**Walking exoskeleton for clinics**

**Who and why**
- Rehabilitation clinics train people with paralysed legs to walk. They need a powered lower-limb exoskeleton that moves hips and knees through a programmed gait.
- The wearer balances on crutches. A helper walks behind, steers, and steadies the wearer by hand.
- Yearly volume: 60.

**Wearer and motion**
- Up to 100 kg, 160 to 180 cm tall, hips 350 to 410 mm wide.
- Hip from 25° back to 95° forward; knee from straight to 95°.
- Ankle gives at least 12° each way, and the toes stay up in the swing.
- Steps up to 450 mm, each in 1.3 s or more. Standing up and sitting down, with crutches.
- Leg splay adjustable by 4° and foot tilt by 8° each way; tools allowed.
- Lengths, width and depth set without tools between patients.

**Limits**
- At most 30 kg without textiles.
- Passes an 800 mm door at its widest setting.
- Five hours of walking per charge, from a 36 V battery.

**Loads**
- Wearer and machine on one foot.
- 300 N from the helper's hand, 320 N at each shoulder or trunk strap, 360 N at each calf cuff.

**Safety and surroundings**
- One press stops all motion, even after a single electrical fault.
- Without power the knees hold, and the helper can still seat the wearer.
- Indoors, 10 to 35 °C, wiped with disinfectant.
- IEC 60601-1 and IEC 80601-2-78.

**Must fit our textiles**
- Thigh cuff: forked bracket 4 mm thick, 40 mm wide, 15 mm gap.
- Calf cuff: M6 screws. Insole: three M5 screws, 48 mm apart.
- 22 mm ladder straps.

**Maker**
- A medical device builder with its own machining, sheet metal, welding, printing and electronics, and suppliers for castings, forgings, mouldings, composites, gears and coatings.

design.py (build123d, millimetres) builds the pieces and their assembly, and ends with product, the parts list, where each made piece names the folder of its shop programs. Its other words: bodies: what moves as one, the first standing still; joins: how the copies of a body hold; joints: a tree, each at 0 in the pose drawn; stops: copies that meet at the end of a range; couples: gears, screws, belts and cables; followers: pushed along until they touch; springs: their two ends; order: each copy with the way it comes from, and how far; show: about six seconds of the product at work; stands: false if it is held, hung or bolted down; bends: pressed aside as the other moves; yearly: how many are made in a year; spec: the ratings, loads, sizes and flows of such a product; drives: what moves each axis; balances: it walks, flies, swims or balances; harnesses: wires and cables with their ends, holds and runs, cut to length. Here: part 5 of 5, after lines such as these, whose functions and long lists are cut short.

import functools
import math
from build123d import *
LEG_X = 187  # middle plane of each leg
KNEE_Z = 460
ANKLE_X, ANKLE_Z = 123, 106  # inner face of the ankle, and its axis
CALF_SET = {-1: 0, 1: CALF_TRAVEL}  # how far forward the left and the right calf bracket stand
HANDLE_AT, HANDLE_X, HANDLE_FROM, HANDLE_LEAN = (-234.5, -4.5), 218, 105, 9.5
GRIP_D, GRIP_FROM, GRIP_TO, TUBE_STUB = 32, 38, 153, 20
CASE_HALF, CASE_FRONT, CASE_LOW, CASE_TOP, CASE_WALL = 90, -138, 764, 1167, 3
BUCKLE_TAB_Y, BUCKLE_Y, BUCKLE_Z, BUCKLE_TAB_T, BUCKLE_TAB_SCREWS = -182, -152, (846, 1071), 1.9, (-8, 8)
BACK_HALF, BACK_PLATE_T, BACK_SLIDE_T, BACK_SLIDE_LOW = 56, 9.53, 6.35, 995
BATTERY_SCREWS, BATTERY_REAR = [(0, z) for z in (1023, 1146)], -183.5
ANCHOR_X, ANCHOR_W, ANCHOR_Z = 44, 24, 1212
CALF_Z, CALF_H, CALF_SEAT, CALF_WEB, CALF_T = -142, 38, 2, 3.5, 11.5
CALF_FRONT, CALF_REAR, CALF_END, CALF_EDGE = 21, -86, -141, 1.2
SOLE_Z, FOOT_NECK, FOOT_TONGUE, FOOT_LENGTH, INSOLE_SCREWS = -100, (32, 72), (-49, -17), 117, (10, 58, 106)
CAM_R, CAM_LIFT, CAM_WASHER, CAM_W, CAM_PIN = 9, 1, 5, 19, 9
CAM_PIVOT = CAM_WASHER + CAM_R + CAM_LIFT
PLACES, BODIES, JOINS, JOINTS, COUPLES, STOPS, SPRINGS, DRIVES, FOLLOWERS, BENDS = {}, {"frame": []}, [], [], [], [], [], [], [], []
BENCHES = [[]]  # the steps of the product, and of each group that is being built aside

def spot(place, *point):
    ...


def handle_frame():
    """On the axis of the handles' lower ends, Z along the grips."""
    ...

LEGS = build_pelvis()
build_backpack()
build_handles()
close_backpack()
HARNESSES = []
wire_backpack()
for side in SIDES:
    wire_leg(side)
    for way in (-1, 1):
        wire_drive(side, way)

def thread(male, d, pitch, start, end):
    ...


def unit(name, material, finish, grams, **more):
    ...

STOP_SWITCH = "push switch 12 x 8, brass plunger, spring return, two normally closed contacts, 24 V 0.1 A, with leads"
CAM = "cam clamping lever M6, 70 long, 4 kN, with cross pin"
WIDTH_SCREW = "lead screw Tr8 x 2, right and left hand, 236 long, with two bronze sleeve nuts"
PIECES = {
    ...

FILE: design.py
    "Cup shim": unit("diamond-coated friction shim 21 x 40 x 0.2, 8 holes, friction 0.6", "spring steel", "nickel", 1.1),
    "Ankle washer": unit("PTFE-faced composite thrust washer 16.2 x 33 x 1.5", "mild steel strip with sintered bronze and PTFE lining", "tin-plated steel", 7.1),
    "Stop buffer": unit("buffer sleeve 5 x 8 x 8, NBR", "rubber NBR", "black rubber", 0.3),
    "Belt": unit("timing belt round-tooth 3 mm, 6 wide, endless, 267 long, 89 teeth, GT3 grade", "rubber", "black rubber", 3.5, flexible=True),
    "Small key": unit("parallel key DIN6885 A 2 x 2 x 6, steel C45", "steel C45", "steel", 0.2),
    "Wave key": unit("feather key 4 x 4 x 10, round ends, DIN 6885", "steel C45", "steel", 1.1),
    "Cable clip": unit("black nylon loop clamp for a 4.5 mm bundle, M4 fixing", "PA6", "black plastic", 0.6),
    "Cam lever": unit(CAM, "aluminium A380", "black paint", 24),
    "Cam pin": unit(CAM, "stainless steel 304", "stainless steel", 7, threads=[thread(False, 6, 1, (0, 0, CAM_PIVOT - CAM_PIN / 2), (0, 0, CAM_PIVOT + CAM_PIN / 2))]),
    "Cam washer": unit("thrust washer 6.3 x 18 x 5 for a cam lever", "stainless steel 304", "stainless steel", 8),
    "Width screw": unit(WIDTH_SCREW, "stainless steel 304", "stainless steel", 80),
    "Width nut": unit(WIDTH_SCREW, "phosphor bronze", "bronze", 11),
    "Ankle bush": unit("wrapped composite bush 14 x 16 x 10", "mild steel strip with sintered bronze and PTFE lining", "tin-plated steel", 3.4),
    "Grip": unit("handle grip sleeve 32 x 115 for 19 mm tube", "rubber EPDM", "black rubber", 45),
    "Buckle": unit("ratchet buckle for 22 mm ladder strap, brass M3 fixing", "PA6-GF30", "black plastic", 7, threads=[thread(False, 3, 0.5, (0, 0, 0), (0, 0, 5.8))]),
    "Thumb screw": unit("lobed thumb screw M6 x 15, low, head 32 x 9, steel stud and collar", "PA6-GF30", "black plastic", 14, threads=[thread(True, 6, 1, (0, 0, 0), (0, 0, -15))]),
    "Battery": unit("lithium-ion battery pack 36 V 20 Ah, 720 Wh, 40 cells 21700, 30 A, 60 A for 10 s, in a closed case with two M5 inserts, with protection board and thermistor", "ABS V0", "blue plastic", 3200,
                    threads=[thread(False, 5, 0.8, (x, CASE_FRONT - CASE_WALL, z), (x, CASE_FRONT - CASE_WALL - 10, z)) for x, z in BATTERY_SCREWS]),
    "Main switch": unit("rectangular rocker switch 21 x 15, cut-out 19.2 x 13, 1-pole, 6 A", "PA6", "black plastic", 3.7),
    "Charge socket": unit("DC charging socket, panel, M12, 48 V 5 A", "brass", "nickel", 6, threads=[thread(True, 12, 0.75, (0, 0, 0), (0, 0, -12))]),
    "Stop button": unit(STOP_SWITCH, "PBT-GF30", "black plastic", 1.6),
    "Stop stem": unit(STOP_SWITCH, "brass", "brass", 1.4),
    "Tube grommet": unit("open end bush for a 15 mm bore, 9 through", "rubber NBR", "black rubber", 1.2),
    "Panel nut": unit("panel nut M12 x 0.75", "brass", "nickel", 1.1, threads=[thread(False, 12, 0.75, (0, 0, 0), (0, 0, 3))]),
}
for name in ("Sunk screw M6x20", "Sunk screw M3x10", "Sunk screw M5x16", "Sunk screw M6x25", "Sunk screw M6x75", "Cap screw M4x20", "Cap screw M8x25", "Cap screw M8x22", "Sunk screw M5x10", "Sunk screw M3x12"):
    PIECES[name]["finish"] = "zinc steel"
for name in ("Cap screw M8x25", "Cap screw M8x22", "Sunk screw M5x10"):
    PIECES[name]["bought"] += " 10.9"


def stride(left_hip, left_knee, right_hip, right_knee, seconds, ankles=(0, 0)):
    return {"move": {"left hip": left_hip, "left knee": left_knee, "right hip": right_hip, "right knee": right_knee, "left ankle": ankles[0], "right ankle": ankles[1]}, "seconds": seconds}


def outward(body):
    """The joints from a body out to the feet."""
    return [found for j in JOINTS if j["on"] == body for found in (j, *outward(j["moves"]))]


product = {
    "name": "Lower-limb walking exoskeleton",
    "yearly": 60,
    "pieces": PIECES,
    "bodies": BODIES,
    "joins": JOINS,
    "joints": outward("frame"),
    "stops": STOPS,
    "couples": COUPLES,
    "springs": SPRINGS,
    "followers": FOLLOWERS,
    "bends": BENDS,
    "drives": DRIVES,  # 0.42 N m rated and 0.9 at the current limit, 4500 rpm, through 202 to 1 at 69 %
    "balances": True,  # it walks, but its wearer keeps the balance with crutches
    "stands": False,  # it is strapped to its wearer, and steadied by the handles
    "harnesses": HARNESSES,
    "order": BENCHES[0],
    "show": [
        stride(35, 60, -5, 5, 0.7, (8, 0)),
        stride(25, 5, -15, 10, 0.6, (-5, 10)),
        stride(-5, 5, 35, 60, 0.8, (0, 8)),
        stride(-15, 10, 25, 5, 0.6, (10, -5)),
        stride(0, 0, 0, 0, 0.5),
        stride(90, 95, 90, 95, 1.6, (5, 5)),
        stride(0, 0, 0, 0, 1.6),
    ],
    "spec": {"grams": 24000, "volts": 36, "watts": 90, "run_hours": 5,
             "loads": [  # a wearer of 100 kg rising, wearer and machine on one foot, and the helper at a handle
                 {"joint": "right hip", "newton_metres": 87},
                 {"joint": "right knee", "newton_metres": 111},
                 {"on": "Right foot plate-1", "newtons": 1210, "way": [0, 0, 1], "at": [ANKLE_X + sum(FOOT_TONGUE) / 2, INSOLE_SCREWS[1], ANKLE_Z + SOLE_Z]},
                 {"on": "Buckle tab-2", "newtons": 320, "way": [1, 1, 0], "at": [CASE_HALF + BUCKLE_TAB_T, BUCKLE_Y, BUCKLE_Z[1]]},
                 {"on": "Calf bracket-2", "newtons": 360, "way": [0, 1, 0], "at": [LEG_X + CALF_END + 44, CALF_REAR + CALF_SET[1] + 7, KNEE_Z + CALF_Z + 8]},
                 {"on": "Back slide-1", "newtons": 320, "way": [0, 1, 0], "at": [ANCHOR_X, CASE_FRONT + BACK_PLATE_T, ANCHOR_Z]},
                 {"on": "Handle tube-2", "newtons": 300, "way": [0, -1, 0], "at": spot(handle_frame(), HANDLE_X, 0, (GRIP_FROM + GRIP_TO) / 2)}]},
}
